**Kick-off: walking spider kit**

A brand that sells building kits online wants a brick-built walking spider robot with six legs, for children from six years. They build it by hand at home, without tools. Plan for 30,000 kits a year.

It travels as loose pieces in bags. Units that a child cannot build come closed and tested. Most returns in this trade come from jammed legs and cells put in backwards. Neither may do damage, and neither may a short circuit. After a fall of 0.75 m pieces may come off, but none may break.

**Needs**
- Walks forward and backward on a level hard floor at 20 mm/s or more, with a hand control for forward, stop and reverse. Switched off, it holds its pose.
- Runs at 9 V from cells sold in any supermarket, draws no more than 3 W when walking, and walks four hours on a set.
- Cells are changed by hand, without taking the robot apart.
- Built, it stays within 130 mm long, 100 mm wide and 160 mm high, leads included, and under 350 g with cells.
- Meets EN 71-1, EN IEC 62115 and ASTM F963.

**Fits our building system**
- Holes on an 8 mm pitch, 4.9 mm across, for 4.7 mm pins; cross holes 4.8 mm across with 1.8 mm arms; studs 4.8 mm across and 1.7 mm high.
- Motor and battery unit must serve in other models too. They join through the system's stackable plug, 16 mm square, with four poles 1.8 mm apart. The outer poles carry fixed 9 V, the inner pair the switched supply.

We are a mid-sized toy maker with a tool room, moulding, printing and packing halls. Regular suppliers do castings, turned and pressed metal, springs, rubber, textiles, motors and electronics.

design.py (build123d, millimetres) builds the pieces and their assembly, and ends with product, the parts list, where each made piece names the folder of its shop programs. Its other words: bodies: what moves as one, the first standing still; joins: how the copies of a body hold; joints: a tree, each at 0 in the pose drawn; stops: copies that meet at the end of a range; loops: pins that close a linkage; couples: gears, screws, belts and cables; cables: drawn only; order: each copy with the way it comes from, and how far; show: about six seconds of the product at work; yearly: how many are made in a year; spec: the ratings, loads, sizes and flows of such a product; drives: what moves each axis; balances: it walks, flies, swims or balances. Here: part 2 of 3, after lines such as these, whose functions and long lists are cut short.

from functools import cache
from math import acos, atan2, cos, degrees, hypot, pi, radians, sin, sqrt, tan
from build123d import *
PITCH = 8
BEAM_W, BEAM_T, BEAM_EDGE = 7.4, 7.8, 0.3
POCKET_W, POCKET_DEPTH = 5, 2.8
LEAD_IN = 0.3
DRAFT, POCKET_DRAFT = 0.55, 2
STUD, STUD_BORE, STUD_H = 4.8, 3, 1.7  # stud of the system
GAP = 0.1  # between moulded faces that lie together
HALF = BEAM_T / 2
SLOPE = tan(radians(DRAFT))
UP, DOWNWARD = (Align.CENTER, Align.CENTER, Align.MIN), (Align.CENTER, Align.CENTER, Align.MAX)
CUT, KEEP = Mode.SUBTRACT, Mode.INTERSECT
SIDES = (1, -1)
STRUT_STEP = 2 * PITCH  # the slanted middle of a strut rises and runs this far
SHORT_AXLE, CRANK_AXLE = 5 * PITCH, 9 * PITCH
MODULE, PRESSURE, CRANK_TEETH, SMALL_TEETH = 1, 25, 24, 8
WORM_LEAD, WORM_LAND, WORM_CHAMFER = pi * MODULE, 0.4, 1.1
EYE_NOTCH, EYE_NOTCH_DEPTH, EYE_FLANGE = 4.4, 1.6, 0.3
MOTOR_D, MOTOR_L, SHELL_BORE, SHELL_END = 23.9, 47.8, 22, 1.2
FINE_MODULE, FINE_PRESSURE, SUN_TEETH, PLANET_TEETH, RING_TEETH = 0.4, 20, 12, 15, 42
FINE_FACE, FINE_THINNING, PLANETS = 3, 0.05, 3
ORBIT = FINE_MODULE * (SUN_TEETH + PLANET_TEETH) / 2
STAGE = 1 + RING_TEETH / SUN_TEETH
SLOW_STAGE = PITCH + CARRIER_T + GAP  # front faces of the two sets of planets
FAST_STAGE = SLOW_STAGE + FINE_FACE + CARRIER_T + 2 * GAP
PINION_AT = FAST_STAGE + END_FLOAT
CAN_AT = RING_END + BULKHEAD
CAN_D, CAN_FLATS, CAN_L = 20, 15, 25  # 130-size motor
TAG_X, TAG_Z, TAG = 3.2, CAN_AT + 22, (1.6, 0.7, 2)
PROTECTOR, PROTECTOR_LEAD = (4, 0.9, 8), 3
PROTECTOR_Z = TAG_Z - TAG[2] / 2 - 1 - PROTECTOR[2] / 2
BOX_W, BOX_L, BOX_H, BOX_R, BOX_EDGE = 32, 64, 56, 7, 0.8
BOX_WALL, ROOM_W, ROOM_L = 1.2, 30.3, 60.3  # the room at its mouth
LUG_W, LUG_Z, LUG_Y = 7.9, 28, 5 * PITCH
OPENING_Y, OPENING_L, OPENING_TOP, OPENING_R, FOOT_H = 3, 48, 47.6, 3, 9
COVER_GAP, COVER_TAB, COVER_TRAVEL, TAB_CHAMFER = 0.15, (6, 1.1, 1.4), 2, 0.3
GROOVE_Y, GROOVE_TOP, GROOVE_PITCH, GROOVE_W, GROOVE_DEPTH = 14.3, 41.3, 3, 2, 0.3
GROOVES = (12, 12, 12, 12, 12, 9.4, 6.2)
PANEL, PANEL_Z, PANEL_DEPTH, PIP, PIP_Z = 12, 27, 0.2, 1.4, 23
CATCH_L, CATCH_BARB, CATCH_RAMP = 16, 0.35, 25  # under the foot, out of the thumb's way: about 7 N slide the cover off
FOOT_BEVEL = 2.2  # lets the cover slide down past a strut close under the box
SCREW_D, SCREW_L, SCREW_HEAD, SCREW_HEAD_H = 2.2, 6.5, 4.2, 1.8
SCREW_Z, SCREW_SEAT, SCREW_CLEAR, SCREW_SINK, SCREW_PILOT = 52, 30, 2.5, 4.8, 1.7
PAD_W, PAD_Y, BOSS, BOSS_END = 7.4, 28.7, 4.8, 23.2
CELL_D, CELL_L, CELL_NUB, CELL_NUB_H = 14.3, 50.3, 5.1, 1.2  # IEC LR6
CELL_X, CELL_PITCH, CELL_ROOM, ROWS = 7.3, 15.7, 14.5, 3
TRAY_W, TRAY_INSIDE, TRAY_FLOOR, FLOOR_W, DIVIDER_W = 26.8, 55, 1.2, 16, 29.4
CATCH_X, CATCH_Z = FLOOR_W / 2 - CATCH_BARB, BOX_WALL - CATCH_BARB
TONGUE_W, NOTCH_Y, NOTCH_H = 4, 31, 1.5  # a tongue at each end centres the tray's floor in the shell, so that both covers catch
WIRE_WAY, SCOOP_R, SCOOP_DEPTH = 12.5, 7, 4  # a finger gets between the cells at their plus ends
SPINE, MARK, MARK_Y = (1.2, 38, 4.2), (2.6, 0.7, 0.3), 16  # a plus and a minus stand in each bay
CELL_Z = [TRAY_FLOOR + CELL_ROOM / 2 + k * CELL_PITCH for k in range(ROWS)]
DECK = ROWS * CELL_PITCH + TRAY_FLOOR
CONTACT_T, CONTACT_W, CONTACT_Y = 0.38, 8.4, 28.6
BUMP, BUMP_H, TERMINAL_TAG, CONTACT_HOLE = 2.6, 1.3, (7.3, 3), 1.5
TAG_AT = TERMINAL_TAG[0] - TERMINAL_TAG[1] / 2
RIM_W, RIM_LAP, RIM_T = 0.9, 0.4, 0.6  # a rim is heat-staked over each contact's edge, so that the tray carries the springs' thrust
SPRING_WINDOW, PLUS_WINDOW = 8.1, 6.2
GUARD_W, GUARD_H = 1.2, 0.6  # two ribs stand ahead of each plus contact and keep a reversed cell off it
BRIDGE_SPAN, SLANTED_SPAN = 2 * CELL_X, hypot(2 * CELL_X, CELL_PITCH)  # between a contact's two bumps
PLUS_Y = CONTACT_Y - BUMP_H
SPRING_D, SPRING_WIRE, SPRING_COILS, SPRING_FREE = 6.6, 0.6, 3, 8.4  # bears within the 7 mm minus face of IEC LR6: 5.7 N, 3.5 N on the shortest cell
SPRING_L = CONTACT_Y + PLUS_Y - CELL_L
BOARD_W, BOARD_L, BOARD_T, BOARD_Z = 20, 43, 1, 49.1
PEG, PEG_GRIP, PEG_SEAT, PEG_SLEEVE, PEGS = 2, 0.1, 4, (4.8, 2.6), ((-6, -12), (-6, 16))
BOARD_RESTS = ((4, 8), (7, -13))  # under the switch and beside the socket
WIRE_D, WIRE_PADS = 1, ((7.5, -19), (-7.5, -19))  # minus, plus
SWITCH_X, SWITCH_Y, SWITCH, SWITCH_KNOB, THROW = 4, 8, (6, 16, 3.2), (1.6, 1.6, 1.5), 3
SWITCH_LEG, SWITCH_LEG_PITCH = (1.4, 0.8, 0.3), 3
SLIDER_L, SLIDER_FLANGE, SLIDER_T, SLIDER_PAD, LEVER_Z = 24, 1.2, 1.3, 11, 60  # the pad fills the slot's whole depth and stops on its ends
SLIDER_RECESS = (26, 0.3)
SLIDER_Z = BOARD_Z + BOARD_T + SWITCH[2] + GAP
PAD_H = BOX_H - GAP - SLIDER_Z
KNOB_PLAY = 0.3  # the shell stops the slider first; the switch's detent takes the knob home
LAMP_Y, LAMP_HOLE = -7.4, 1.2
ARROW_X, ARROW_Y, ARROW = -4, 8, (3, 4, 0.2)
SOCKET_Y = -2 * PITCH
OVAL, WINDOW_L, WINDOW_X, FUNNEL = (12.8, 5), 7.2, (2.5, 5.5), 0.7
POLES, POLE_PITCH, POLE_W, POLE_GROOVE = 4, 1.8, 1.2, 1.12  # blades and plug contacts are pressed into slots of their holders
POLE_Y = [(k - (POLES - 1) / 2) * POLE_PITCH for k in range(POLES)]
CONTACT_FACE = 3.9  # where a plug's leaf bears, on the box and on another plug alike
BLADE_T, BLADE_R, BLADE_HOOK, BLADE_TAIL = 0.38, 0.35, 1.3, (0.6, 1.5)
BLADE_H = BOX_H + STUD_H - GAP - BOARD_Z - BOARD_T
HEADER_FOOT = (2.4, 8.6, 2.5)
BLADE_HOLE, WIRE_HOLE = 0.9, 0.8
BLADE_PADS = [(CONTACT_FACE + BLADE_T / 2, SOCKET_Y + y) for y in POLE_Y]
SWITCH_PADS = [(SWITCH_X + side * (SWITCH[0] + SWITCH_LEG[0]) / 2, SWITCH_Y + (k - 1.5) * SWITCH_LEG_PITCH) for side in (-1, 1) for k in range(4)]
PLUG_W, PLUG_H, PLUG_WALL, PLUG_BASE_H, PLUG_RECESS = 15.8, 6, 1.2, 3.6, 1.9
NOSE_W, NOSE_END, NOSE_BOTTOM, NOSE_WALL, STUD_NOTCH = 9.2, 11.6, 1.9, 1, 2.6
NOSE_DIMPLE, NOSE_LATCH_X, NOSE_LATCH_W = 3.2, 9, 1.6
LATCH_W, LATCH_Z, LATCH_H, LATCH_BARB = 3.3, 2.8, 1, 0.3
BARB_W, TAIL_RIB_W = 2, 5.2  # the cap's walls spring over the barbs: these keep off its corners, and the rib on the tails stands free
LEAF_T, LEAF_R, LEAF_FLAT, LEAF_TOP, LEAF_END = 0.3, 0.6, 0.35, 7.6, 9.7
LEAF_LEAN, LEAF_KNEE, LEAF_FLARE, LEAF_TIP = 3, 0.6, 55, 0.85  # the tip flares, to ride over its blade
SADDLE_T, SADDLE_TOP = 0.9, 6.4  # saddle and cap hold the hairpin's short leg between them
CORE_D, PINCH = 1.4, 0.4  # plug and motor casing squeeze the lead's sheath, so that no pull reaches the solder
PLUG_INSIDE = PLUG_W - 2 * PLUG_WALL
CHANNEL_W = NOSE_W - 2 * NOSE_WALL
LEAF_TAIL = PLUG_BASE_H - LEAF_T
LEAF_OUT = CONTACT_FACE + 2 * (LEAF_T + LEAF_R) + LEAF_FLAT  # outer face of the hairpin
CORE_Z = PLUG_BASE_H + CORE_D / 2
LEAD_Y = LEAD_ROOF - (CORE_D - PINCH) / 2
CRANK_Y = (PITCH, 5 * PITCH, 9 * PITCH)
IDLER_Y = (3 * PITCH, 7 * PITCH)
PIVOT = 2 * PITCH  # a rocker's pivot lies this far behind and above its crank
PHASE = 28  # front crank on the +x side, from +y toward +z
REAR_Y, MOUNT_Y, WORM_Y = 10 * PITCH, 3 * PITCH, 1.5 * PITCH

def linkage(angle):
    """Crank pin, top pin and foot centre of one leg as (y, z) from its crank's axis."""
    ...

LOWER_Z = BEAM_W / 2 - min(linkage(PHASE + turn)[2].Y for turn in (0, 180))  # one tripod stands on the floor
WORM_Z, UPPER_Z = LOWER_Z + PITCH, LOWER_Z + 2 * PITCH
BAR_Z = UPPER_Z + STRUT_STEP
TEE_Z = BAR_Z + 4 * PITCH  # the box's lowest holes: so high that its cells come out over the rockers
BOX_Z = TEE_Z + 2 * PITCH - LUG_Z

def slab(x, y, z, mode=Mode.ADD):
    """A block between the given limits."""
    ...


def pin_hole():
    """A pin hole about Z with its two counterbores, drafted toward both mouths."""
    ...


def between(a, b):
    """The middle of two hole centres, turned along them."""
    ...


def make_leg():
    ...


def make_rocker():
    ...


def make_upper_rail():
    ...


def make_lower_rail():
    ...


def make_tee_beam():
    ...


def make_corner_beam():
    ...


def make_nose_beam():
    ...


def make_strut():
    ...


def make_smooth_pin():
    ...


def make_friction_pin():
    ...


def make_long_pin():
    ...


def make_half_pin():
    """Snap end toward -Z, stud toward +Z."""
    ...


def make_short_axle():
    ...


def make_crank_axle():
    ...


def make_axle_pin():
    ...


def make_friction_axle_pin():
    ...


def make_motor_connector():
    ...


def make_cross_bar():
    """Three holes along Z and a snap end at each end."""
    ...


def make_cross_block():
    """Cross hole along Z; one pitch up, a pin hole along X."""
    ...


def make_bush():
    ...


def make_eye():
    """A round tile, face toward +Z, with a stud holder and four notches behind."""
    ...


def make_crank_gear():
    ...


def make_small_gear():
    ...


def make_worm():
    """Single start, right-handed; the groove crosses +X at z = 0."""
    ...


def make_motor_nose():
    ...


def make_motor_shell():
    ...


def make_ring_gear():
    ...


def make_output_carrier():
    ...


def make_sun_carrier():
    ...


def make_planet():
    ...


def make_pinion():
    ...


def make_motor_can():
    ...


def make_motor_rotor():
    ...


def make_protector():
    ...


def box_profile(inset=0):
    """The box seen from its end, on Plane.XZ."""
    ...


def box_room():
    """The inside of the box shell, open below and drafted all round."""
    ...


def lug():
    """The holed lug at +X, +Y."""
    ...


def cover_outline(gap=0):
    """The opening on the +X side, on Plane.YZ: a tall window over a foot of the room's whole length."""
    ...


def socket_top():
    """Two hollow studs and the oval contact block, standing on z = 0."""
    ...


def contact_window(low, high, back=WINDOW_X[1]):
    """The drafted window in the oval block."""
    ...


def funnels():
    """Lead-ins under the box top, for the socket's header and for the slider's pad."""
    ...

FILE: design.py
def make_box_shell():
    ceiling = BOX_H - BOX_WALL
    with BuildPart() as shell:
        with BuildSketch(Plane.XZ):
            add(box_profile())
        extrude(amount=BOX_L / 2, both=True)
        fillet(shell.faces().filter_by(Plane.XZ).edges(), BOX_EDGE)
        add(box_room(), mode=CUT)
        for side in SIDES:
            end = Plane((0, side * BOX_L / 2, 0), x_dir=(-side, 0, 0), z_dir=(0, side, 0))
            with BuildSketch(Plane((0, side * (PAD_Y + BOX_WALL), ceiling))):  # pad behind the screw
                Rectangle(PAD_W, 2 * BOX_WALL)
            extrude(amount=SCREW_Z - PAD_W / 2 + GAP - ceiling, taper=DRAFT)
            with Locations(end):
                with Locations((0, SCREW_Z)):
                    CounterBoreHole(SCREW_CLEAR / 2, SCREW_SINK / 2, BOX_L / 2 - SCREW_SEAT, PITCH)
            with BuildSketch(Plane((0, 0, 0), x_dir=(0, side, 0), z_dir=(side, 0, 0)).offset(FLOOR_W / 2)):
                add(cover_outline())
            extrude(amount=BOX_W / 2, mode=CUT)
        with BuildSketch():  # notches for the tray's tongues
            Rectangle(TONGUE_W + GAP, 2 * NOTCH_Y)
        extrude(amount=NOTCH_H, taper=DRAFT, mode=CUT)
        with BuildSketch(Plane.XZ):  # their lead-in
            Trapezoid(TONGUE_W + GAP + 2 * LEAD_IN, NOTCH_H, 45, align=(Align.CENTER, Align.MIN))
        extrude(amount=NOTCH_Y, both=True, mode=CUT)
        with BuildSketch(Plane.XY.offset(ceiling)):  # two sleeves hold the board down on its pegs
            with Locations(*PEGS):
                Circle(PEG_SLEEVE[0] / 2)
        extrude(amount=BOARD_Z + BOARD_T + GAP - ceiling, taper=DRAFT)
        with Locations(*[(x, y, BOARD_Z) for x, y in PEGS]):
            Cylinder(PEG_SLEEVE[1] / 2, BOARD_T + POCKET_DEPTH, align=UP, mode=CUT)
        left = lug().mirror(Plane.YZ)
        for turn in (0, 180):
            add([lug(), left], rotation=(0, 0, turn))
        with Locations((0, SOCKET_Y, BOX_H)):
            add(socket_top())
            add(contact_window(-BOX_WALL, STUD_H), mode=CUT)
        with BuildSketch(Plane.XY.offset(ceiling)):
            with Locations((SWITCH_X, SWITCH_Y)):
                Rectangle(PITCH, SLIDER_PAD + 2 * THROW)
            with Locations((SWITCH_X, LAMP_Y)):
                Circle(LAMP_HOLE / 2)
        extrude(amount=BOX_WALL, mode=CUT)
        with Locations((SWITCH_X, SWITCH_Y, BOX_H)):
            Box(PITCH, SLIDER_RECESS[0], 2 * SLIDER_RECESS[1], mode=CUT)
        add(funnels(), mode=CUT)
        with BuildSketch(Plane.XY.offset(BOX_H)):  # marks of the two running positions
            for side in SIDES:
                Polygon(*[(ARROW_X + u * ARROW[0] / 2, SWITCH_Y + side * (ARROW_Y + v * ARROW[1] / 2)) for u, v in ((-side, -1), (side, -1), (0, 1))], align=None)
        extrude(amount=-ARROW[2], mode=CUT)
    return shell.part


def catch_ramp(top):
    """The slope on which the cover's catch rests, as (x, z), from that height down to the box's underside."""
    return [(CATCH_X + (CATCH_Z - z) * tan(radians(CATCH_RAMP)), z) for z in (top, 0)]


def make_cover():
    """The cover on the +X side. It slides down to free its four tabs."""
    inside = BOX_W / 2 - BOX_WALL
    tab_l, tab_t, root = COVER_TAB
    with BuildPart() as cover:
        with BuildSketch(Plane.XZ):
            add(box_profile())
            add(box_profile(BOX_WALL), mode=CUT)
        extrude(amount=BOX_L / 2, both=True)
        with BuildSketch(Plane.YZ.offset(FLOOR_W / 2 + COVER_GAP)):
            add(cover_outline(COVER_GAP))
        extrude(amount=BOX_W / 2, mode=KEEP)
        with BuildSketch(Plane.YZ):
            with Locations(*[(side * (ROOM_L / 2 - COVER_GAP), 0) for side in SIDES]):
                RegularPolygon(FOOT_BEVEL, 4)
        extrude(amount=BOX_W, mode=CUT)
        front, rear = OPENING_Y - OPENING_L / 2, OPENING_Y + OPENING_L / 2
        tabs = [(OPENING_Y + side * GROOVE_Y, tab_l, OPENING_TOP) for side in SIDES]
        tabs += [(front - tab_l * 3 / 4, tab_l / 2, FOOT_H), ((rear + ROOM_L / 2) / 2, tab_l / 3, FOOT_H)]
        for y, length, edge in tabs:
            behind, tip = ROOM_W / 2 - SLOPE * (edge + COVER_TRAVEL) - GAP / 2, edge + COVER_TRAVEL - COVER_GAP
            slab((behind - tab_t, inside + 2 * GAP), (y - length / 2, y + length / 2), (edge - COVER_GAP - root, edge - COVER_GAP))
            with BuildSketch(Plane.XZ.offset(-y)) as tab:
                with Locations((behind, tip)):
                    Rectangle(tab_t, COVER_TRAVEL + root / 2, align=(Align.MAX, Align.MAX))
                chamfer(tab.vertices().group_by(Axis.Y)[-1], TAB_CHAMFER)
            extrude(amount=length / 2, both=True)
        with BuildSketch(Plane.XZ):  # the catch clicks over the edge of the tray's floor
            foot = FLOOR_W / 2 + COVER_GAP
            Polygon(*catch_ramp(CATCH_Z), (foot, 0), (foot, BOX_WALL), (FLOOR_W / 2, BOX_WALL), align=None)
        extrude(amount=CATCH_L / 2, both=True)
        face = Plane.YZ.offset(BOX_W / 2)
        with BuildSketch(face):
            for side in SIDES:
                for k, length in enumerate(GROOVES):
                    with Locations((OPENING_Y + side * GROOVE_Y, GROOVE_TOP - k * GROOVE_PITCH)):
                        SlotOverall(length, GROOVE_W)
                with Locations((OPENING_Y + side * GROOVE_Y, GROOVE_TOP - len(GROOVES) * GROOVE_PITCH)):
                    Circle(GROOVE_W / 2 + GAP)
        extrude(amount=-GROOVE_DEPTH, mode=CUT)
        with BuildSketch(face):
            with Locations((OPENING_Y, PANEL_Z)):
                RectangleRounded(PANEL, PANEL, LEAD_IN)
            with Locations((OPENING_Y, PIP_Z)):
                Circle(PIP / 2, mode=CUT)
        extrude(amount=-PANEL_DEPTH, mode=CUT)
    return cover.part


def end_plane(end):
    """The inner face of the contacts at that end of the tray; its Z points at the cells, its Y up."""
    return Plane((0, end * CONTACT_Y, 0), x_dir=(end, 0, 0), z_dir=(0, -end, 0))


# The cells of the +X column have their plus at +Y. Straight bridges at the rear and slanted ones in front put all six in series.
BRIDGES = [Location((0, z, 0)) for z in CELL_Z]
SLANTED_BRIDGES = [between((CELL_X, low), (-CELL_X, high)) for low, high in zip(CELL_Z, CELL_Z[1:])]
TERMINALS = [Location((-CELL_X, CELL_Z[0], 0), 180), Location((CELL_X, CELL_Z[-1], 0))]  # minus, plus


@cache
def tray_frame():
    """A ladder of floor, two dividers and a deck between two end walls, drafted from x = 0."""
    half = [(0, 0), (FLOOR_W / 2, SLOPE * FLOOR_W / 2), (FLOOR_W / 2, TRAY_FLOOR + 2 * GAP), (TRAY_W / 2 - 3, TRAY_FLOOR + 1),
            (TRAY_W / 2, TRAY_FLOOR + 4), (TRAY_W / 2, DECK - SLOPE * TRAY_W / 2), (0, DECK)]
    floors = [z - CELL_ROOM / 2 for z in CELL_Z]
    with BuildPart() as tray:
        with BuildSketch(Plane.XZ):
            Polygon(*half, align=None)
            mirror(about=Plane.YZ)
            with Locations(*[(0, z + CELL_PITCH / 2) for z in CELL_Z[:-1]]):
                Rectangle(DIVIDER_W, TRAY_FLOOR)
        extrude(amount=ROOM_L / 2, both=True)
        with BuildSketch():  # floor and deck reach the shell's ends
            Rectangle(BOX_W, ROOM_L - 2 * GAP)
        extrude(amount=DECK, taper=DRAFT, mode=KEEP)
        for side in SIDES:
            depth = BOX_W / 2
            with BuildSketch(Plane.YZ.offset(side * depth)):
                with Locations(*[(0, z) for z in CELL_Z]):
                    Rectangle(TRAY_INSIDE + 2 * SLOPE * depth, CELL_ROOM + 2 * SLOPE * depth)
            extrude(amount=-side * depth, taper=DRAFT, mode=CUT)
            slab((-BOX_W, BOX_W), (side * CONTACT_Y, side * BOX_L), (TRAY_FLOOR, DECK - TRAY_FLOOR), CUT)
            for end in SIDES:
                slab((side * WIRE_WAY, side * BOX_W), (end * (TRAY_INSIDE / 2 - 1), end * BOX_L), (0, DECK), CUT)
            with Locations((side * (DIVIDER_W / 2 + SCOOP_R - SCOOP_DEPTH), side * MARK_Y, CELL_Z[1])):
                Cylinder(SCOOP_R, 2 * CELL_PITCH, mode=CUT)
            with BuildSketch(Plane.XZ):  # ledge for the cover's catch
                ramp = catch_ramp(TRAY_FLOOR + 2 * GAP)
                Polygon(*[(side * x, z) for x, z in (*ramp, (ramp[1][0], ramp[0][1]))][::side], align=None)
            extrude(amount=CATCH_L / 2 + LEAD_IN, both=True, mode=CUT)
            with BuildSketch(Plane.YZ):  # tongue
                with Locations((side * (NOTCH_Y - GAP - TRAY_FLOOR), 0)):
                    Rectangle(2 * TRAY_FLOOR, TRAY_FLOOR, align=(Align.CENTER, Align.MIN))
            extrude(amount=TONGUE_W / 2, both=True, taper=DRAFT)
            with BuildSketch(Plane.XZ.offset(-side * (PAD_Y - GAP))):  # screw boss
                with Locations((0, SCREW_Z)):
                    Circle(BOSS / 2)
                    Rectangle(BOSS / 2, SCREW_Z - DECK + 2 * GAP, align=(Align.CENTER, Align.MAX))
                    Circle(SCREW_PILOT / 2, mode=CUT)
            extrude(amount=side * (PAD_Y - GAP - BOSS_END))
            with BuildSketch(end_plane(side)):
                for x, window in ((-CELL_X, SPRING_WINDOW), (CELL_X, PLUS_WINDOW)):
                    with Locations(*[(x, z) for z in CELL_Z]):
                        Circle(window / 2)
            extrude(amount=CONTACT_Y - TRAY_INSIDE / 2, mode=CUT)
        for side in SIDES:
            with BuildSketch(Plane.YZ):  # guards of the plus contacts
                with Locations(*[(side * PLUS_Y, z) for z in CELL_Z]):
                    with GridLocations(0, PLUS_WINDOW + GUARD_W, 1, 2):
                        Rectangle(2 * GUARD_H, GUARD_W)
            extrude(amount=side * (CELL_X + CELL_NUB / 2), taper=DRAFT)
            with BuildSketch(Plane.YZ):
                for z in floors:
                    with Locations((0, z + SPINE[2] / 2 - GAP)):
                        with GridLocations(2 * MARK_Y, 0, 2, 1):
                            Rectangle(*MARK[:2])
                        with Locations((side * MARK_Y, 0)):
                            Rectangle(*MARK[:2], rotation=90)
            extrude(amount=side * (SPINE[0] / 2 + MARK[2]))
        with Locations(*[(0, 0, z - GAP) for z in floors]):
            Box(*SPINE, align=UP)
        root = DECK - 2 * GAP
        with Locations(*[(x, y, root) for x, y in PEGS]):
            Cylinder(PEG_SEAT / 2, BOARD_Z - root, align=UP)
            Cylinder((PEG + PEG_GRIP) / 2, BOARD_Z - root + 1.5 * BOARD_T, align=UP)
        chamfer(tray.edges().filter_by(GeomType.CIRCLE).filter_by_position(Axis.Z, BOARD_Z + BOARD_T, BOARD_Z + 1.6 * BOARD_T).filter_by(Plane.XY), LEAD_IN)
        with Locations(*[(x, y, root) for x, y in BOARD_RESTS]):
            Cylinder(PEG / 2, BOARD_Z - root, align=UP)
    return tray.part


def contact_outline(span, width=CONTACT_W):
    """A strip round two bumps that lie that far apart; with no span, a terminal's disc and tag."""
    with BuildSketch() as outline:
        if span:
            SlotCenterToCenter(span, width)
        else:
            Circle(width / 2)
            SlotCenterPoint((TAG_AT / 2, 0), (TAG_AT, 0), TERMINAL_TAG[1])
    return outline.sketch


def rim(span, inside):
    """The rim round a contact, from that width outward; a terminal's is open for its tag."""
    with BuildSketch() as band:
        add(contact_outline(span, CONTACT_W + GAP + 2 * RIM_W))
        add(contact_outline(span, inside), mode=CUT)
        if not span:
            Rectangle(CONTACT_W, TERMINAL_TAG[1] + 2 * GAP, align=(Align.MIN, Align.CENTER), mode=CUT)
    return band.sketch


def make_cell_tray(staked=True):
    """As moulded, each rim stands higher by the volume of its lip."""
    with BuildPart() as tray:
        add(tray_frame())
        for end, places, span in ((1, BRIDGES, BRIDGE_SPAN), (-1, SLANTED_BRIDGES, SLANTED_SPAN), (-1, TERMINALS, 0)):
            wall, lip = rim(span, CONTACT_W + GAP), rim(span, CONTACT_W - 2 * RIM_LAP)
            head, height = (lip, RIM_T) if staked else (wall, RIM_T * lip.area / wall.area)
            for outline, start, amount in ((wall, 0, CONTACT_T), (head, CONTACT_T, height)):
                with BuildSketch(end_plane(end).offset(-start)):
                    with Locations(*places):
                        add(outline)
                extrude(amount=-amount)
    return tray.part


def contact(span):
    """A cell contact: its inner face on z = 0, its bumps toward +Z; the hole pilots the strip, and takes a terminal's wire."""
    with BuildPart() as plate:
        extrude(contact_outline(span), -CONTACT_T)
        with GridLocations(span, 0, 2 if span else 1, 1):
            Cone(BUMP / 2 + BUMP_H, BUMP / 2, BUMP_H, align=UP)
            with Locations((0, 0, -CONTACT_T)):
                Cone(BUMP / 2 + BUMP_H, BUMP / 2, BUMP_H, align=UP, mode=CUT)
        with Locations((0 if span else TAG_AT, 0)):
            Cylinder(CONTACT_HOLE / 2, 2 * CONTACT_T, mode=CUT)
    return plate.part


def make_bridge():
    return contact(BRIDGE_SPAN)


def make_slanted_bridge():
    return contact(SLANTED_SPAN)


def make_terminal():
    return contact(0)


def make_cell_spring():
    with BuildPart() as spring:
        Cylinder(SPRING_D / 2, SPRING_L, align=UP)
        Cylinder(SPRING_D / 2 - SPRING_WIRE, SPRING_L, align=UP, mode=CUT)
    return spring.part


def make_cell():
    with BuildPart() as cell:
        Cylinder(CELL_D / 2, CELL_L - CELL_NUB_H, align=UP)
        fillet(cell.edges().filter_by(GeomType.CIRCLE), 0.5)
        Cylinder(CELL_NUB / 2, CELL_L, align=UP)
    return cell.part


def make_screw():
    with BuildPart() as screw:
        Cylinder(SCREW_HEAD / 2, SCREW_HEAD_H, align=UP)
        fillet(screw.edges().sort_by(Axis.Z)[-1], SCREW_HEAD_H / 2)
        with BuildSketch(Plane.XZ):
            Polygon((0, 0), (0, -SCREW_L), (0.2, -SCREW_L), (SCREW_D / 2, SCREW_HEAD_H - SCREW_L), (SCREW_D / 2, 0), align=None)
        revolve(axis=Axis.Z)
        with BuildSketch(Plane.XY.offset(SCREW_HEAD_H)):
            Rectangle(SCREW_D, 0.5)
            Rectangle(0.5, SCREW_D)
        extrude(amount=-1, mode=CUT)
    return screw.part


def make_switch_board():
    with BuildPart() as board:
        with BuildSketch():
            Rectangle(BOARD_W, BOARD_L)
            for places, hole in ((PEGS, PEG), (BLADE_PADS, BLADE_HOLE), (WIRE_PADS, WIRE_HOLE)):
                with Locations(*places):
                    Circle(hole / 2, mode=CUT)
        extrude(amount=BOARD_T)
    return board.part


def make_switch_body():
    with BuildPart() as body:
        Box(*SWITCH, align=UP)
        with Locations(*[(x - SWITCH_X, y - SWITCH_Y) for x, y in SWITCH_PADS]):
            Box(*SWITCH_LEG, align=UP)
        with Locations((0, 0, SWITCH[2] / 2)):
            Box(SWITCH_KNOB[0] + GAP, SWITCH_KNOB[1] + 2 * THROW, SWITCH[2], align=UP, mode=CUT)
    return body.part


def make_switch_knob():
    with BuildPart() as knob:
        with Locations((0, 0, SWITCH[2] / 2)):
            Box(*SWITCH_KNOB[:2], SWITCH[2] / 2 + SWITCH_KNOB[2], align=UP)
    return knob.part


def make_slider():
    """The orange lever, standing on z = 0; its apron runs under the box top and shuts the slot."""
    hole = Location(Plane.YZ.shift_origin((0, 0, LEVER_Z - SLIDER_Z)))
    with BuildPart() as slider:
        Box(BEAM_T + 2 * SLIDER_FLANGE, SLIDER_L, SLIDER_T, align=UP)
        Box(BEAM_T, SLIDER_PAD, PAD_H, align=UP)
        with BuildSketch(Plane.YZ):
            with Locations((0, LEVER_Z - SLIDER_Z)):
                Circle(BEAM_W / 2)
                Rectangle(BEAM_W, LEVER_Z - SLIDER_Z - SLIDER_T, align=(Align.CENTER, Align.MAX))
        extrude(amount=HALF, both=True, taper=DRAFT)
        with Locations(hole):
            add(pin_hole(), mode=CUT)
        Box(SWITCH_KNOB[0] + 2 * KNOB_PLAY, SWITCH_KNOB[1] + 2 * KNOB_PLAY, SWITCH_KNOB[2] + GAP, align=UP, mode=CUT)
    return slider.part


def make_socket_blade():
    """Its contact face on z = 0, the tail along -Y from its shoulder; the top is hooked back, to lead a plug's leaf on."""
    top = BLADE_H - BLADE_T / 2
    with BuildPart() as blade:
        with BuildLine(Plane.YZ) as path:
            FilletPolyline((0, BLADE_T / 2), (top, BLADE_T / 2), (top, BLADE_HOOK), radius=BLADE_R + BLADE_T / 2)
        with BuildSketch(Plane.XZ):
            Rectangle(POLE_W, BLADE_T, align=(Align.CENTER, Align.MIN))
        sweep(path=path.line)
        Box(*BLADE_TAIL, BLADE_T, align=(Align.CENTER, Align.MAX, Align.MIN))
    return blade.part


def make_socket_header():
    """Stands on the board, spaces the four blades and backs them up to their hooks."""
    back, top = CONTACT_FACE + BLADE_T, BLADE_H - BLADE_T
    with BuildPart() as header:
        slab((back, WINDOW_X[1] - GAP), (GAP - WINDOW_L / 2, WINDOW_L / 2 - GAP), (0, top))
        chamfer(header.edges().group_by(Axis.Z)[-1], BLADE_R)
        with Locations((back, 0)):
            Box(*HEADER_FOOT, align=UP)
        for y in POLE_Y:
            slab((CONTACT_FACE, back), (y - POLE_GROOVE / 2, y + POLE_GROOVE / 2), (0, HEADER_FOOT[2]), CUT)
    return header.part


# ================================================================ plug
def cap_room():
    """The inside of the plug cap: a pocket for the base and a channel for the lead."""
    with BuildPart() as room:
        with BuildSketch():
            Rectangle(PLUG_INSIDE, PLUG_INSIDE)
        extrude(amount=PLUG_H - PLUG_WALL, taper=DRAFT)
        with BuildSketch():
            with Locations((LEAF_OUT + LEAD_IN, 0)):
                Rectangle(NOSE_END - LEAF_OUT, CHANNEL_W, align=(Align.MIN, Align.CENTER))
        extrude(amount=CORE_Z + CORE_D / 2 + GAP, taper=DRAFT)
    return room.part


def make_plug_cap():
    with BuildPart() as cap:
        with BuildSketch():
            Rectangle(PLUG_W, PLUG_W)
        extrude(amount=PLUG_H, taper=DRAFT)
        with BuildSketch(Plane.XY.offset(NOSE_BOTTOM)):
            with Locations((PITCH / 2 + OVAL[1] / 2 - GAP, 0)):
                Rectangle(NOSE_END - PITCH / 2 - OVAL[1] / 2 + GAP, NOSE_W, align=(Align.MIN, Align.CENTER))
        extrude(amount=PLUG_H + STUD_H - NOSE_BOTTOM, taper=DRAFT)
        with Locations((0, 0, PLUG_H)):
            add(socket_top())
        add(cap_room(), mode=CUT)
        add(contact_window(PLUG_H - PLUG_WALL, PLUG_H + STUD_H, LEAF_OUT + GAP / 3), mode=CUT)
        ribs = ((LEAF_OUT + LEAF_R + GAP, TAIL_RIB_W, PLUG_BASE_H), (LEAF_END + LEAD_IN, CHANNEL_W, PLUG_BASE_H + CORE_D - PINCH))
        for start, width, low in ribs:  # on the tails, and on the lead
            slab((start, start + PLUG_WALL), (-width / 2, width / 2), (low, PLUG_H))
        with Locations((0, 0, LATCH_Z)):
            with GridLocations(PITCH, PLUG_W - PLUG_WALL, 2, 2):
                Box(LATCH_W, 2 * PLUG_WALL, LATCH_H, align=UP, mode=CUT)
        with Locations((NOSE_LATCH_X, 0, LATCH_Z)):
            Box(NOSE_LATCH_W, NOSE_W, LATCH_H, align=UP, mode=CUT)
        with Locations((NOSE_LATCH_X, 0, PLUG_H + STUD_H)):
            Cylinder(NOSE_DIMPLE / 2, 2 * PANEL_DEPTH, mode=CUT)
    return cap.part


def make_plug_base():
    width, saddle, window = PLUG_INSIDE - 1.5 * GAP, LEAF_OUT - LEAF_T - SADDLE_T, WINDOW_L / 2 - GAP
    with BuildPart() as base:
        with BuildSketch():
            Rectangle(width, width)
            Rectangle(PLUG_W / 2, CHANNEL_W - 2 * GAP, align=(Align.MIN, Align.CENTER))
        extrude(amount=PLUG_BASE_H)
        slab((0, NOSE_END), (GAP - CHANNEL_W / 2, CHANNEL_W / 2 - GAP), (NOSE_BOTTOM, PLUG_BASE_H))
        for side in SIDES:
            slab((width / 2, LEAF_END + GAP), (side * POLE_Y[-1], side * CHANNEL_W), (LEAF_TAIL, PLUG_BASE_H), CUT)
        for x, length, wall in ((-PITCH / 2, BARB_W, PLUG_INSIDE / 2), (PITCH / 2, BARB_W, PLUG_INSIDE / 2), (NOSE_LATCH_X, NOSE_LATCH_W - 2 * GAP, CHANNEL_W / 2)):
            with BuildSketch(Plane.YZ.offset(x)):  # a barb on each side
                for side in SIDES:
                    root, tip = side * (wall - 2 * GAP), side * (wall + LATCH_BARB)
                    points = [(root, LATCH_Z), (tip, LATCH_Z), (tip, LATCH_Z + LEAD_IN), (root, PLUG_BASE_H)]
                    Polygon(*points[::side], align=None)
            extrude(amount=length / 2, both=True)
        with BuildSketch():
            with Locations((-PITCH / 2, -PITCH / 2), (-PITCH / 2, PITCH / 2)):
                Circle(STUD / 2)
            with Locations(*[(-width / 2, side * PITCH / 2) for side in SIDES], *[(-PITCH / 2, side * width / 2) for side in SIDES]):
                Rectangle(STUD_NOTCH, STUD_NOTCH)  # open where a stud comes up to the cap's wall
            with Locations((PITCH / 2, 0)):
                Rectangle(OVAL[1] + 4 * GAP, PLUG_W)
        extrude(amount=PLUG_RECESS, mode=CUT)
        slab((saddle, width / 2), (-NOSE_W / 2, NOSE_W / 2), (PLUG_BASE_H, PLUG_H - PLUG_WALL - GAP))
        slab((saddle, saddle + SADDLE_T), (-window, window), (PLUG_BASE_H, SADDLE_TOP))
        chamfer(base.edges().group_by(Axis.Z)[-1], LEAD_IN)
        slab((WINDOW_X[0], saddle), (-window, window), (0, PLUG_BASE_H), CUT)
        for y in POLE_Y:
            slab((saddle + SADDLE_T, LEAF_END + GAP), (y - POLE_GROOVE / 2, y + POLE_GROOVE / 2), (LEAF_TAIL, PLUG_H), CUT)
        slab((PLUG_WALL - width / 2, WINDOW_X[0] - PLUG_WALL), (PLUG_WALL - width / 2, width / 2 - PLUG_WALL), (LATCH_Z, PLUG_BASE_H), CUT)
    return base.part


def leaf_path():
    """The corners of a plug contact's middle line, as (x, z), from its tail to its tip."""
    far, top, tail = LEAF_OUT - LEAF_T / 2, LEAF_TOP - LEAF_T / 2, LEAF_TAIL + LEAF_T / 2
    bow = Vector(CONTACT_FACE + LEAF_T / 2 + GAP / 2, top)
    knee = bow - Vector(tan(radians(LEAF_LEAN)), 1) * (top - LEAF_KNEE)
    tip = knee + Vector(0, -LEAF_TIP).rotate(Axis.Z, -LEAF_FLARE)
    return [(LEAF_END, tail), (far, tail), (far, top), *[(corner.X, corner.Y) for corner in (bow, knee, tip)]]

def make_plug_contact():
    """A hairpin: the long leg presses on a socket blade, and its upper end is the blade for a further plug; the tail is soldered to a core."""
    with BuildPart() as leaf:
        with BuildLine(Plane.XZ) as path:
            FilletPolyline(*leaf_path(), radius=LEAF_R + LEAF_T / 2)
        with BuildSketch(Plane.YZ.offset(LEAF_END)):
            with Locations((0, LEAF_TAIL + LEAF_T / 2)):
                Rectangle(POLE_W, LEAF_T)
        sweep(path=path.line)
    return leaf.part


# ================================================================ places
def at(layer, y, z, turn=0, facing=1):
    """A piece with its holes across the robot, in that layer; its X is turned from +y toward +z."""
    return Location(Plane((layer * PITCH, y, z), x_dir=(0, cos(radians(turn)), sin(radians(turn))), z_dir=(facing, 0, 0)))


def lengthwise(layer, y, z, turn=0, facing=1):
    """A piece with its Z along the robot and, unturned, its Y up."""
    return Location(Plane((layer * PITCH, y, z), x_dir=(-facing, 0, 0), z_dir=(0, facing, 0))) * Rot(0, 0, turn)


def heading(way):
    return degrees(atan2(way.Y, way.X))


class Station:
    """One leg with its crank and rocker; neighbours and opposites stand half a turn apart."""

    def __init__(self, side, rank):
        self.side, self.rank = side, rank
        self.number = 1 + rank + len(CRANK_Y) * (side < 0)
        self.name = f"{'left' if side > 0 else 'right'} {('front', 'middle', 'rear')[rank]}"
        self.crank = f"{self.name} crank" if rank else "crank"
        angle = PHASE + 180 * ((rank + (side < 0)) % 2)
        self.turn = angle - 45
        self.axis = Vector(CRANK_Y[rank], LOWER_Z)
        self.pivot = self.axis + Vector(PIVOT, PIVOT)
        self.pin, self.top, self.foot = (self.axis + point for point in linkage(angle))

    def place(self, layer, point, turn=0):
        return at(self.side * layer, point.X, point.Y, turn)

    def point(self, layer, point):
        return [self.side * layer * PITCH, point.X, point.Y]


STATIONS = [Station(side, rank) for side in SIDES for rank in range(len(CRANK_Y))]
STUBS = [s for s in STATIONS if s.rank]  # cranks that turn on axle pins
IDLERS = [(side, y) for side in SIDES for y in IDLER_Y]
CRANK_TURN = PHASE - 45
STEP_UP = CRANK_TEETH / SMALL_TEETH
IDLER_TURN = 180 / SMALL_TEETH - STEP_UP * CRANK_TURN
WHEEL_TOOTH_Y = CRANK_Y[0] - MODULE * SMALL_TEETH / 2 * radians(CRANK_TURN)  # the wheel's upper tooth lies in the worm's groove
WORM_TURN = 270 - 360 * (WHEEL_TOOTH_Y - WORM_Y) / WORM_LEAD
PLANET_RATIO = -RING_TEETH / PLANET_TEETH
MOTOR = lengthwise(0, MOUNT_Y + PITCH - HALF, WORM_Z)
OUTPUT, SUN_CARRIER, ROTOR = (MOTOR * Rot(0, 0, WORM_TURN * STAGE**k) for k in range(3))
PLANET_PLACES = [carrier * Rot(0, 0, 360 * k / PLANETS) * Pos(ORBIT, 0, stage) * Rot(0, 0, PLANET_RATIO * turn)
                 for carrier, stage, turn in ((OUTPUT, SLOW_STAGE, WORM_TURN), (SUN_CARRIER, FAST_STAGE, WORM_TURN * STAGE)) for k in range(PLANETS)]
BOX = Pos(0, LUG_Y, BOX_Z)
BOARD = BOX * Pos(0, 0, BOARD_Z)
SWITCH_PLACE = BOARD * Pos(SWITCH_X, SWITCH_Y, BOARD_T)
PLUG = BOX * Pos(0, SOCKET_Y, BOX_H)
REAR_CONTACTS, FRONT_CONTACTS = (BOX * Location(end_plane(end)) for end in SIDES)
CELL_SEATS = [BOX * Location(end_plane(-side)) * Pos(-CELL_X, z) for side in SIDES for z in CELL_Z]  # at each cell's spring
# friction pins across the robot: y, z, the rail, and what it is pinned to (front corner, rear corner or strut)
RAIL_PINS = [(0, UPPER_Z, "Upper rail", "Corner beam", 0), (4 * PITCH, UPPER_Z, "Upper rail", "Strut", 0), (6 * PITCH, UPPER_Z, "Upper rail", "Strut", 0),
             (REAR_Y, UPPER_Z, "Upper rail", "Corner beam", 2), (4 * PITCH, LOWER_Z, "Lower rail", "Corner beam", 0),
             (REAR_Y - 2 * PITCH, LOWER_Z, "Lower rail", "Corner beam", 2), (REAR_Y, LOWER_Z, "Lower rail", "Corner beam", 2)]
CROSS_BARS = [(0, BAR_Z), (REAR_Y, BAR_Z), (REAR_Y, WORM_Z)]  # the last backs the motor against the worm's thrust
TEE_PINS = [(0, BAR_Z), *[(side, TEE_Z) for side in SIDES]]  # into the rear cross bar, and into the box's two lugs

if __name__ == "__main__":
    leg, rocker, strut, upper_rail, lower_rail = make_leg(), make_rocker(), make_strut(), make_upper_rail(), make_lower_rail()
    corner_beam, nose_beam, cross_bar = make_corner_beam(), make_nose_beam(), make_cross_bar()
    smooth_pin, friction_pin, long_pin, half_pin, axle_pin = make_smooth_pin(), make_friction_pin(), make_long_pin(), make_half_pin(), make_axle_pin()
    short_axle, friction_axle_pin, cross_block, eye = make_short_axle(), make_friction_axle_pin(), make_cross_block(), make_eye()
    crank_gear, small_gear, planet = make_crank_gear(), make_small_gear(), make_planet()
    cover, cell, cell_spring, screw = make_cover(), make_cell(), make_cell_spring(), make_screw()
    bridge, slanted_bridge, terminal = make_bridge(), make_slanted_bridge(), make_terminal()
    socket_blade, plug_contact = make_socket_blade(), make_plug_contact()
    assembly = Compound(children=[
        *[at(3 * side, 0, LOWER_Z) * lower_rail for side in SIDES],  # Lower rail
        *[at(3 * side, 0, UPPER_Z) * upper_rail for side in SIDES],  # Upper rail
        *[at(2 * side, y, LOWER_Z, turn) * corner_beam for y, turn in ((0, 0), (REAR_Y, 90)) for side in SIDES],  # Corner beam
        *[at(side, 0, LOWER_Z) * nose_beam for side in SIDES],  # Nose beam
        *[at(2 * side, STRUT_STEP, UPPER_Z) * strut for side in SIDES],  # Strut
        at(0, 0, LOWER_Z) * cross_block,  # Cross block-1
        *[at(side, MOUNT_Y, UPPER_Z, 180) * cross_block for side in SIDES],  # Motor block
        at(0, MOUNT_Y, LOWER_Z) * make_motor_connector(),  # Motor connector-1
        at(0, MOUNT_Y, LOWER_Z) * short_axle,  # Short axle-1
        lengthwise(0, 2 * PITCH, WORM_Z, WORM_TURN) * short_axle,  # Short axle-2
        at(0, 0, LOWER_Z) * short_axle,  # Short axle-3
        lengthwise(0, MOUNT_Y, WORM_Z, WORM_TURN) * make_bush(),  # Bush-1
        *[at(2.5 * side, y, z) * friction_pin for side in SIDES for y, z, *_ in RAIL_PINS],  # Friction pin
        *[lengthwise(layer, REAR_Y + PITCH / 2, z) * friction_pin for layer, z in TEE_PINS],  # Friction pin
        *[lengthwise(side, MOUNT_Y + PITCH / 2, WORM_Z) * friction_pin for side in SIDES],  # Friction pin
        *[at(2.5 * side, 2 * PITCH, LOWER_Z, facing=-side) * long_pin for side in SIDES],  # Long pin
        *[lengthwise(0, y, z) * cross_bar for y, z in CROSS_BARS],  # Cross bar
        lengthwise(0, REAR_Y + PITCH, TEE_Z) * make_tee_beam(),  # Tee beam-1
        *[at(1.5 * side, 0, TEE_Z + PITCH, facing=side) * friction_axle_pin for side in SIDES],  # Friction axle pin
        *[at(1.5 * side, MOUNT_Y, UPPER_Z, facing=-side) * friction_axle_pin for side in SIDES],  # Friction axle pin
        *[lengthwise(side, -PITCH / 2, BAR_Z, facing=-1) * half_pin for side in SIDES],  # Half pin
        *[lengthwise(side, -PITCH / 2 - EYE_FLANGE, BAR_Z, facing=-1) * eye for side in SIDES],  # Eye
        lengthwise(0, WORM_Y, WORM_Z, WORM_TURN) * make_worm(),  # Worm-1
        at(0, CRANK_Y[0], LOWER_Z, CRANK_TURN) * make_crank_axle(),  # Crank axle-1
        *[at(4 * side, y, LOWER_Z, IDLER_TURN) * small_gear for side, y in IDLERS],  # Small gear
        at(0, CRANK_Y[0], LOWER_Z, CRANK_TURN) * small_gear,  # Small gear-5
        *[at(3.5 * side, y, LOWER_Z, IDLER_TURN, side) * axle_pin for side, y in IDLERS],  # Axle pin
        *[at(3.5 * s.side, s.axis.X, LOWER_Z, s.turn, s.side) * axle_pin for s in STUBS],  # Axle pin
        *[s.place(4, s.axis, s.turn) * crank_gear for s in STATIONS],  # Crank gear
        *[s.place(4, s.pivot, heading(s.top - s.pivot)) * rocker for s in STATIONS],  # Rocker
        *[s.place(5, s.top, heading(s.foot - s.top)) * leg for s in STATIONS],  # Leg
        *[s.place(4.5, s.pin, 90) * smooth_pin for s in STATIONS],  # Smooth pin
        *[s.place(4.5, s.top, 90) * smooth_pin for s in STATIONS],  # Smooth pin
        *[s.place(3.5, s.pivot, 90) * smooth_pin for s in STATIONS],  # Smooth pin
        MOTOR * make_motor_nose(),  # Motor nose-1
        MOTOR * make_motor_shell(),  # Motor shell-1
        MOTOR * make_ring_gear(),  # Ring gear-1
        MOTOR * make_motor_can(),  # Motor can-1
        MOTOR * make_protector(),  # Protector-1
        ROTOR * make_motor_rotor(),  # Motor rotor-1
        ROTOR * Pos(0, 0, PINION_AT) * make_pinion(),  # Pinion-1
        SUN_CARRIER * make_sun_carrier(),  # Sun carrier-1
        OUTPUT * make_output_carrier(),  # Output carrier-1
        *[place * planet for place in PLANET_PLACES],  # Planet
        BOX * make_box_shell(),  # Box shell-1
        BOX * make_cell_tray(),  # Cell tray-1
        *[BOX * Rot(0, 0, turn) * cover for turn in (0, 180)],  # Cover
        *[BOX * Location(Plane((0, side * SCREW_SEAT, SCREW_Z), z_dir=(0, side, 0))) * screw for side in SIDES],  # Screw
        *[REAR_CONTACTS * place * bridge for place in BRIDGES],  # Bridge
        *[FRONT_CONTACTS * place * slanted_bridge for place in SLANTED_BRIDGES],  # Slanted bridge
        *[FRONT_CONTACTS * place * terminal for place in TERMINALS],  # Terminal
        *[seat * cell_spring for seat in CELL_SEATS],  # Cell spring
        *[seat * Pos(0, 0, SPRING_L) * cell for seat in CELL_SEATS],  # Cell
        BOARD * make_switch_board(),  # Switch board-1
        SWITCH_PLACE * make_switch_body(),  # Switch body-1
        SWITCH_PLACE * make_switch_knob(),  # Switch knob-1
        BOX * Pos(SWITCH_X, SWITCH_Y, SLIDER_Z) * make_slider(),  # Slider-1
        *[BOARD * Location(Plane.YZ.shift_origin((0, SOCKET_Y + y, BOARD_T)).offset(CONTACT_FACE)) * socket_blade for y in POLE_Y],  # Socket blade
        BOARD * Pos(0, SOCKET_Y, BOARD_T) * make_socket_header(),  # Socket header-1
        PLUG * make_plug_base(),  # Plug base-1
        PLUG * make_plug_cap(),  # Plug cap-1
        *[PLUG * Pos(0, y) * plug_contact for y in POLE_Y],  # Plug contact
    ])


# ================================================================ product
def names(piece, *numbers):
    return [f"{piece}-{n}" for n in numbers]


def made(piece, material, finish, **more):
    return {piece: {"folder": piece.lower().replace(" ", "_"), "material": material, "finish": finish, **more}}


def spot(place, *point):
    return list((place * Pos(*point)).position)


def hinge(name, on, where, axis):
    return {"name": name, "type": "hinge", "on": on, "moves": name, "at": where, "axis": axis}


def put(copies, way=None, travel=3 * PITCH):
    return {"put": copies, "from": way, "travel": travel} if way else {"put": copies}


def from_both_sides(piece, near, far, travel=3 * PITCH):
    return [put(names(piece, *near), X, travel), put(names(piece, *far), BACK_X, travel)]


def cable(diameter, finish, points):
    """A lead on the frame that runs smoothly through its points."""
    points = [Vector(p) for p in points]
    legs = [(b - a).normalized() for a, b in zip(points, points[1:])]
    ways = [legs[0], *[(a + b).normalized() for a, b in zip(legs, legs[1:])], legs[-1]]
    return {"d": diameter, "finish": finish, "through": [["frame", list(p), list(way)] for p, way in zip(points, ways)]}


# The flat lead between plug and motor: its middle, and the way across its four cores.
LEAD_LOOP = [((20, 24, 143), (0, 1, -0.3)), ((25, 28, 144), (-0.5, 0.3, -1)), ((26.5, 37, 144.5), (0, 0, -1)), ((25.5, 50, 144.5), (0, 0, -1)),
             ((22.5, 62, 143.5), (0.3, 0, -1)), ((18, 74, 141), (1, 0.2, -0.9)), ((13, 86, 135), (1, 0.3, -0.2)), ((10, 97, 124), (1, 0.2, 0)),
             ((9, 105, 111), (1, 0, 0)), ((9, 108, 97), (1, 0, 0)), ((8, 108, 82), (1, 0, 0)), ((5, 106, 66), (1, 0, 0)), ((1, 98, 51), (1, 0, 0))]


def core(k):
    """Core k, from its plug contact to the motor; the outer two end inside the casing."""
    offset = POLE_Y[k] / POLE_PITCH * CORE_D
    points = [spot(PLUG, x, POLE_Y[k], CORE_Z) for x in (LEAF_END - 1, NOSE_END + 2)]
    points += [Vector(middle) + Vector(across).normalized() * offset for middle, across in LEAD_LOOP]
    points += [spot(MOTOR, -offset, LEAD_Y, z) for z in (MOTOR_L + PITCH, MOTOR_L + 1, MOTOR_L - 2)]
    landing = CAN_FLATS / 2 + TAG[1] + CORE_D / 2
    if k == 1:
        points += [spot(MOTOR, -offset, LEAD_Y - 2 * GAP, PROTECTOR_Z), spot(MOTOR, TAG_X - TAG[0] / 2, landing, PROTECTOR_Z - PROTECTOR[2] / 2 - PROTECTOR_LEAD + 1)]
    if k == 2:
        points += [spot(MOTOR, TAG[0] / 2 - TAG_X, landing, TAG_Z)]
    return cable(CORE_D, "black plastic", points)


def cell_wire(side, z, finish):
    """From a terminal's tag up the corner of the box and down to its pad on the board."""
    x, y = side * (CELL_X + TAG_AT), -CONTACT_Y + WIRE_D / 2
    pad = WIRE_PADS[side < 0]
    points = [(x, y, z), (x, y, DECK - 3), (x - side * 1.5, y + 1, DECK + 2), (pad[0] + side * 2, pad[1] - 4.5, DECK + 4.5), (pad[0], pad[1], BOARD_Z + BOARD_T)]
    return cable(WIRE_D, finish, [spot(BOX, *p) for p in points])


ABS, POM, PA = "ABS", "acetal (POM)", "PA6"
BLACK, WHITE, ORANGE, BLUE = "#141414 plastic", "#f4f1ea plastic", "#f4712a plastic", "#1557c0 plastic"
LIGHT, MID, DARK, TAN = "#c9cacf plastic", "#a6a7ad plastic", "#5f6368 plastic", "#e0c48e plastic"
DC_MOTOR, SLIDE_SWITCH = "DC motor, 130 size, 9 V 2 W, 8200 rpm", "slide switch DP3T 12 V 1 A with detents, surface mount"
X, Y, Z, BACK_X, BACK_Y, DOWN = [1, 0, 0], [0, 1, 0], [0, 0, 1], [-1, 0, 0], [0, -1, 0], [0, 0, -1]
RATED = 0.085  # N m at the cranks
CELL_TILT, CELL_PIVOT = 20, (8, -20.5)  # a cell swings out about this point of the box

bodies = {"frame": ["Lower rail-1"], "crank": ["Crank axle-1", "Small gear-5"], "worm": ["Short axle-2", "Worm-1", "Bush-1", "Output carrier-1"],
          "sun carrier": ["Sun carrier-1"], "rotor": ["Motor rotor-1", "Pinion-1"], "switch": ["Switch knob-1", "Slider-1"]}
joints = [hinge("crank", "frame", [0, CRANK_Y[0], LOWER_Z], X), hinge("worm", "frame", [0, 0, WORM_Z], Y),
          hinge("sun carrier", "frame", spot(MOTOR, 0, 0, FAST_STAGE - 1), Y), hinge("rotor", "frame", spot(MOTOR, 0, 0, CAN_AT), Y),
          {"name": "switch", "type": "slide", "on": "frame", "moves": "switch", "at": spot(SWITCH_PLACE, 0, 0, SWITCH[2]), "axis": Y,
           "range": [-THROW, THROW], "holds_by": ["Switch knob-1", "Switch body-1"]}]  # by the bought switch's own detents
couples = [{"follows": "worm", "drive": "crank", "ratio": SMALL_TEETH, "between": ["Worm-1", "Small gear-5"]},
           {"follows": "sun carrier", "drive": "worm", "ratio": STAGE, "between": ["Sun carrier-1", "Planet-1"], "planet": True},
           {"follows": "rotor", "drive": "sun carrier", "ratio": STAGE, "between": ["Pinion-1", "Planet-4"], "planet": True}]
loops = []
joins = [["Short axle-3", "Cross block-1", "press"], ["Motor connector-1", "Motor nose-1", "snap"],
         ["Short axle-2", "Bush-1", "press"], ["Short axle-2", "Output carrier-1", "press"],
         ["Crank axle-1", "Small gear-5", "press"], ["Motor rotor-1", "Pinion-1", "press"], ["Motor nose-1", "Motor shell-1", "snap"],
         ["Protector-1", "Motor can-1", "solder"], ["Switch board-1", "Cell tray-1", "press"], ["Switch body-1", "Switch board-1", "solder"],
         ["Plug base-1", "Plug cap-1", "snap"], ["Plug base-1", "Box shell-1", "press"],
         *[[blade, "Switch board-1", "solder"] for blade in names("Socket blade", 1, 2, 3, 4)],
         *[[blade, "Socket header-1", "press"] for blade in names("Socket blade", 1, 2, 3, 4)],
         *[[leaf, "Plug base-1", "press"] for leaf in names("Plug contact", 1, 2, 3, 4)]]
STEM_PIN, *LUG_PINS = names("Friction pin", *(2 * len(RAIL_PINS) + k + 1 for k in range(len(TEE_PINS))))
MOTOR_PINS = names("Friction pin", *(2 * len(RAIL_PINS) + len(TEE_PINS) + n for n in (1, 2)))
joins += [[STEM_PIN, "Cross bar-2", "snap"], [STEM_PIN, "Tee beam-1", "snap"]]
SPRING_PLATES = ["Terminal-1", *names("Slanted bridge", 1, 2), *names("Bridge", 1, 2, 3)]
joins += [[f"Cell spring-{n}", plate, "solder"] for n, plate in enumerate(SPRING_PLATES, 1)]
joins += [["Cell tray-1", plate, "stake"] for plate in (*SPRING_PLATES, "Terminal-2")]

for n, place in enumerate(PLANET_PLACES, 1):
    carrier = "worm" if n <= PLANETS else "sun carrier"
    bodies[f"planet {n}"] = [f"Planet-{n}"]
    joints.append(hinge(f"planet {n}", carrier, spot(place, 0, 0, FINE_FACE / 2), Y))
    couples.append({"follows": f"planet {n}", "drive": carrier, "ratio": PLANET_RATIO, "between": [f"Planet-{n}", "Ring gear-1"], "planet": True})

for n, side in enumerate(SIDES, 1):
    for k, (_, _, rail, other, shift) in enumerate(RAIL_PINS, 1):
        pin = f"Friction pin-{(n - 1) * len(RAIL_PINS) + k}"
        joins += [[pin, f"{rail}-{n}", "snap"], [pin, f"{other}-{n + shift}", "snap"]]
    lug_pin, motor_pin = LUG_PINS[n - 1], MOTOR_PINS[n - 1]
    box_pin, block_pin = names("Friction axle pin", n, n + 2)
    joins += [[lug_pin, "Box shell-1", "snap"], [lug_pin, "Tee beam-1", "snap"],
              [f"Long pin-{n}", f"Nose beam-{n}", "snap"], [f"Long pin-{n}", f"Corner beam-{n}", "snap"], [f"Long pin-{n}", f"Lower rail-{n}", "snap"],
              ["Cross bar-1", f"Strut-{n}", "snap"], ["Cross bar-2", f"Corner beam-{n + 2}", "snap"],
              [box_pin, "Box shell-1", "snap"], [box_pin, f"Strut-{n}", "press"], [block_pin, f"Strut-{n}", "snap"], [block_pin, f"Motor block-{n}", "press"],
              [motor_pin, f"Motor block-{n}", "snap"], [motor_pin, "Motor nose-1", "snap"], ["Short axle-1", f"Nose beam-{n}", "press"],
              ["Short axle-3", f"Nose beam-{n}", "press"], ["Cross bar-3", f"Corner beam-{n + 2}", "snap"],
              [f"Half pin-{n}", "Cross bar-1", "snap"], [f"Half pin-{n}", f"Eye-{n}", "press"], [f"Cover-{n}", "Cell tray-1", "snap"]]

for s in STATIONS:
    n, rail = s.number, 1 + (s.side < 0)
    gear, leg_copy, rocker_copy = f"Crank gear-{n}", f"Leg-{n}", f"Rocker-{n}"
    crank_pin, top_pin, pivot_pin = names("Smooth pin", n, n + len(STATIONS), n + 2 * len(STATIONS))
    shaft = "Crank axle-1"
    if s.rank:  # driven from the crank ahead through an idler
        idler, k = f"{s.name} idler", STUBS.index(s) + 1
        shaft = f"Axle pin-{k + len(IDLERS)}"
        bodies[s.crank], bodies[idler] = [shaft], [f"Small gear-{k}", f"Axle pin-{k}"]
        joints += [hinge(idler, "frame", [3 * s.side * PITCH, IDLER_Y[s.rank - 1], LOWER_Z], X), hinge(s.crank, "frame", s.point(3, s.axis), X)]
        couples += [{"follows": idler, "drive": STATIONS[n - 2].crank, "ratio": -STEP_UP, "between": [f"Small gear-{k}", f"Crank gear-{n - 1}"]},
                    {"follows": s.crank, "drive": idler, "ratio": -1 / STEP_UP, "between": [gear, f"Small gear-{k}"]}]
        joins += [[f"Axle pin-{k}", f"Small gear-{k}", "press"], [f"Axle pin-{k}", f"Lower rail-{rail}", "snap"], [shaft, f"Lower rail-{rail}", "snap"]]
    bodies[s.crank] += [gear, crank_pin]
    bodies[f"{s.name} leg"], bodies[f"{s.name} rocker"] = [leg_copy], [rocker_copy, top_pin]
    joints += [hinge(f"{s.name} leg", s.crank, s.point(5, s.pin), X), hinge(f"{s.name} rocker", "frame", s.point(4, s.pivot), X)]
    loops.append({"between": [f"{s.name} leg", f"{s.name} rocker"], "at": s.point(5, s.top), "axis": X})  # the top pin snaps into the leg too
    joins += [[shaft, gear, "press"], [crank_pin, gear, "snap"], [crank_pin, leg_copy, "snap"], [top_pin, rocker_copy, "snap"],
              [pivot_pin, f"Upper rail-{rail}", "snap"], [pivot_pin, rocker_copy, "snap"]]

# The lead is soldered into motor and plug before they are closed, and the cell wires before the shell goes on; cables have no step
order = [
    {"group": "motor", "steps": [
        put(["Motor can-1", "Motor rotor-1"]), put(["Protector-1"], Z), put(["Pinion-1"], BACK_Y), put(["Ring gear-1"], BACK_Y),
        put(names("Planet", 4, 5, 6), BACK_Y), put(["Sun carrier-1"], BACK_Y), put(names("Planet", 1, 2, 3), BACK_Y),
        put(["Output carrier-1"], BACK_Y), put(["Motor shell-1"], Y, MOTOR_L), put(["Motor nose-1"], BACK_Y, MOTOR_L + PITCH)]},
    {"group": "plug", "steps": [put(["Plug base-1"]), put(names("Plug contact", 1, 2, 3, 4), Z), put(["Plug cap-1"], Z)]},
    {"group": "socket", "steps": [put(["Socket header-1"]), put(names("Socket blade", 1, 2, 3, 4), Z)]},
    {"group": "board", "steps": [put(["Switch board-1"]), put(["Switch body-1", "Switch knob-1"], Z), put(["@socket"], Z)]},
    *[{"group": f"contact {n}", "steps": [put([plate]), put([f"Cell spring-{n}"], Y if n <= ROWS else BACK_Y)]} for n, plate in enumerate(SPRING_PLATES, 1)],
    {"group": "rear mount", "steps": [put(["Cross bar-2"]), put([STEM_PIN], Y), put(["Tee beam-1"], Y), put(LUG_PINS, BACK_Y)]},
    {"group": "box", "steps": [
        put(["Cell tray-1"]), *[put([f"@contact {n}"], BACK_Y if n <= ROWS else Y) for n in range(1, 2 * ROWS + 1)], put(["Terminal-2"], BACK_Y),
        put(["@board"], Z), put(["Slider-1"], Z), put(["Box shell-1"], Z, BOX_H + 2 * PITCH), put(["Screw-1"], Y), put(["Screw-2"], BACK_Y),
        *[{**put([f"Cell-{k + 1 + ROWS * (side < 0)}"], [side * sin(radians(CELL_TILT)), side * cos(radians(CELL_TILT)), 0], CELL_L),
           "turn": {"at": spot(BOX, side * CELL_PIVOT[0], side * CELL_PIVOT[1], 0), "axis": Z, "angle": -CELL_TILT}} for side in SIDES for k in range(ROWS)],
        *from_both_sides("Friction axle pin", [1], [2]), put(["@rear mount"], Y)]},
    *[{"group": f"strut {n}", "steps": [put([f"Strut-{n}"]), put([f"Friction axle pin-{n + 2}"], [-side, 0, 0])]} for n, side in enumerate(SIDES, 1)],
    put(["@motor"]), put(["Motor connector-1", *MOTOR_PINS], BACK_Y), put(names("Motor block", 1, 2), BACK_Y),
    put(["Short axle-2"], BACK_Y), put(["Bush-1"], BACK_Y, SHORT_AXLE), put(["Worm-1"], BACK_Y, SHORT_AXLE), put(["Cross block-1"], BACK_Y),
    put(names("Short axle", 1, 3), X, SHORT_AXLE), *from_both_sides("Nose beam", [1], [2]),
    put(["Small gear-5"], DOWN), put(["Crank axle-1"], X, CRANK_AXLE), *from_both_sides("Corner beam", [1], [2], SHORT_AXLE),
    put(["@strut 2"], BACK_X), put(["Cross bar-1"], X, CRANK_AXLE), put(["@box"], X, CRANK_AXLE), put(["@strut 1"], X), put(["Cross bar-3"], Y),
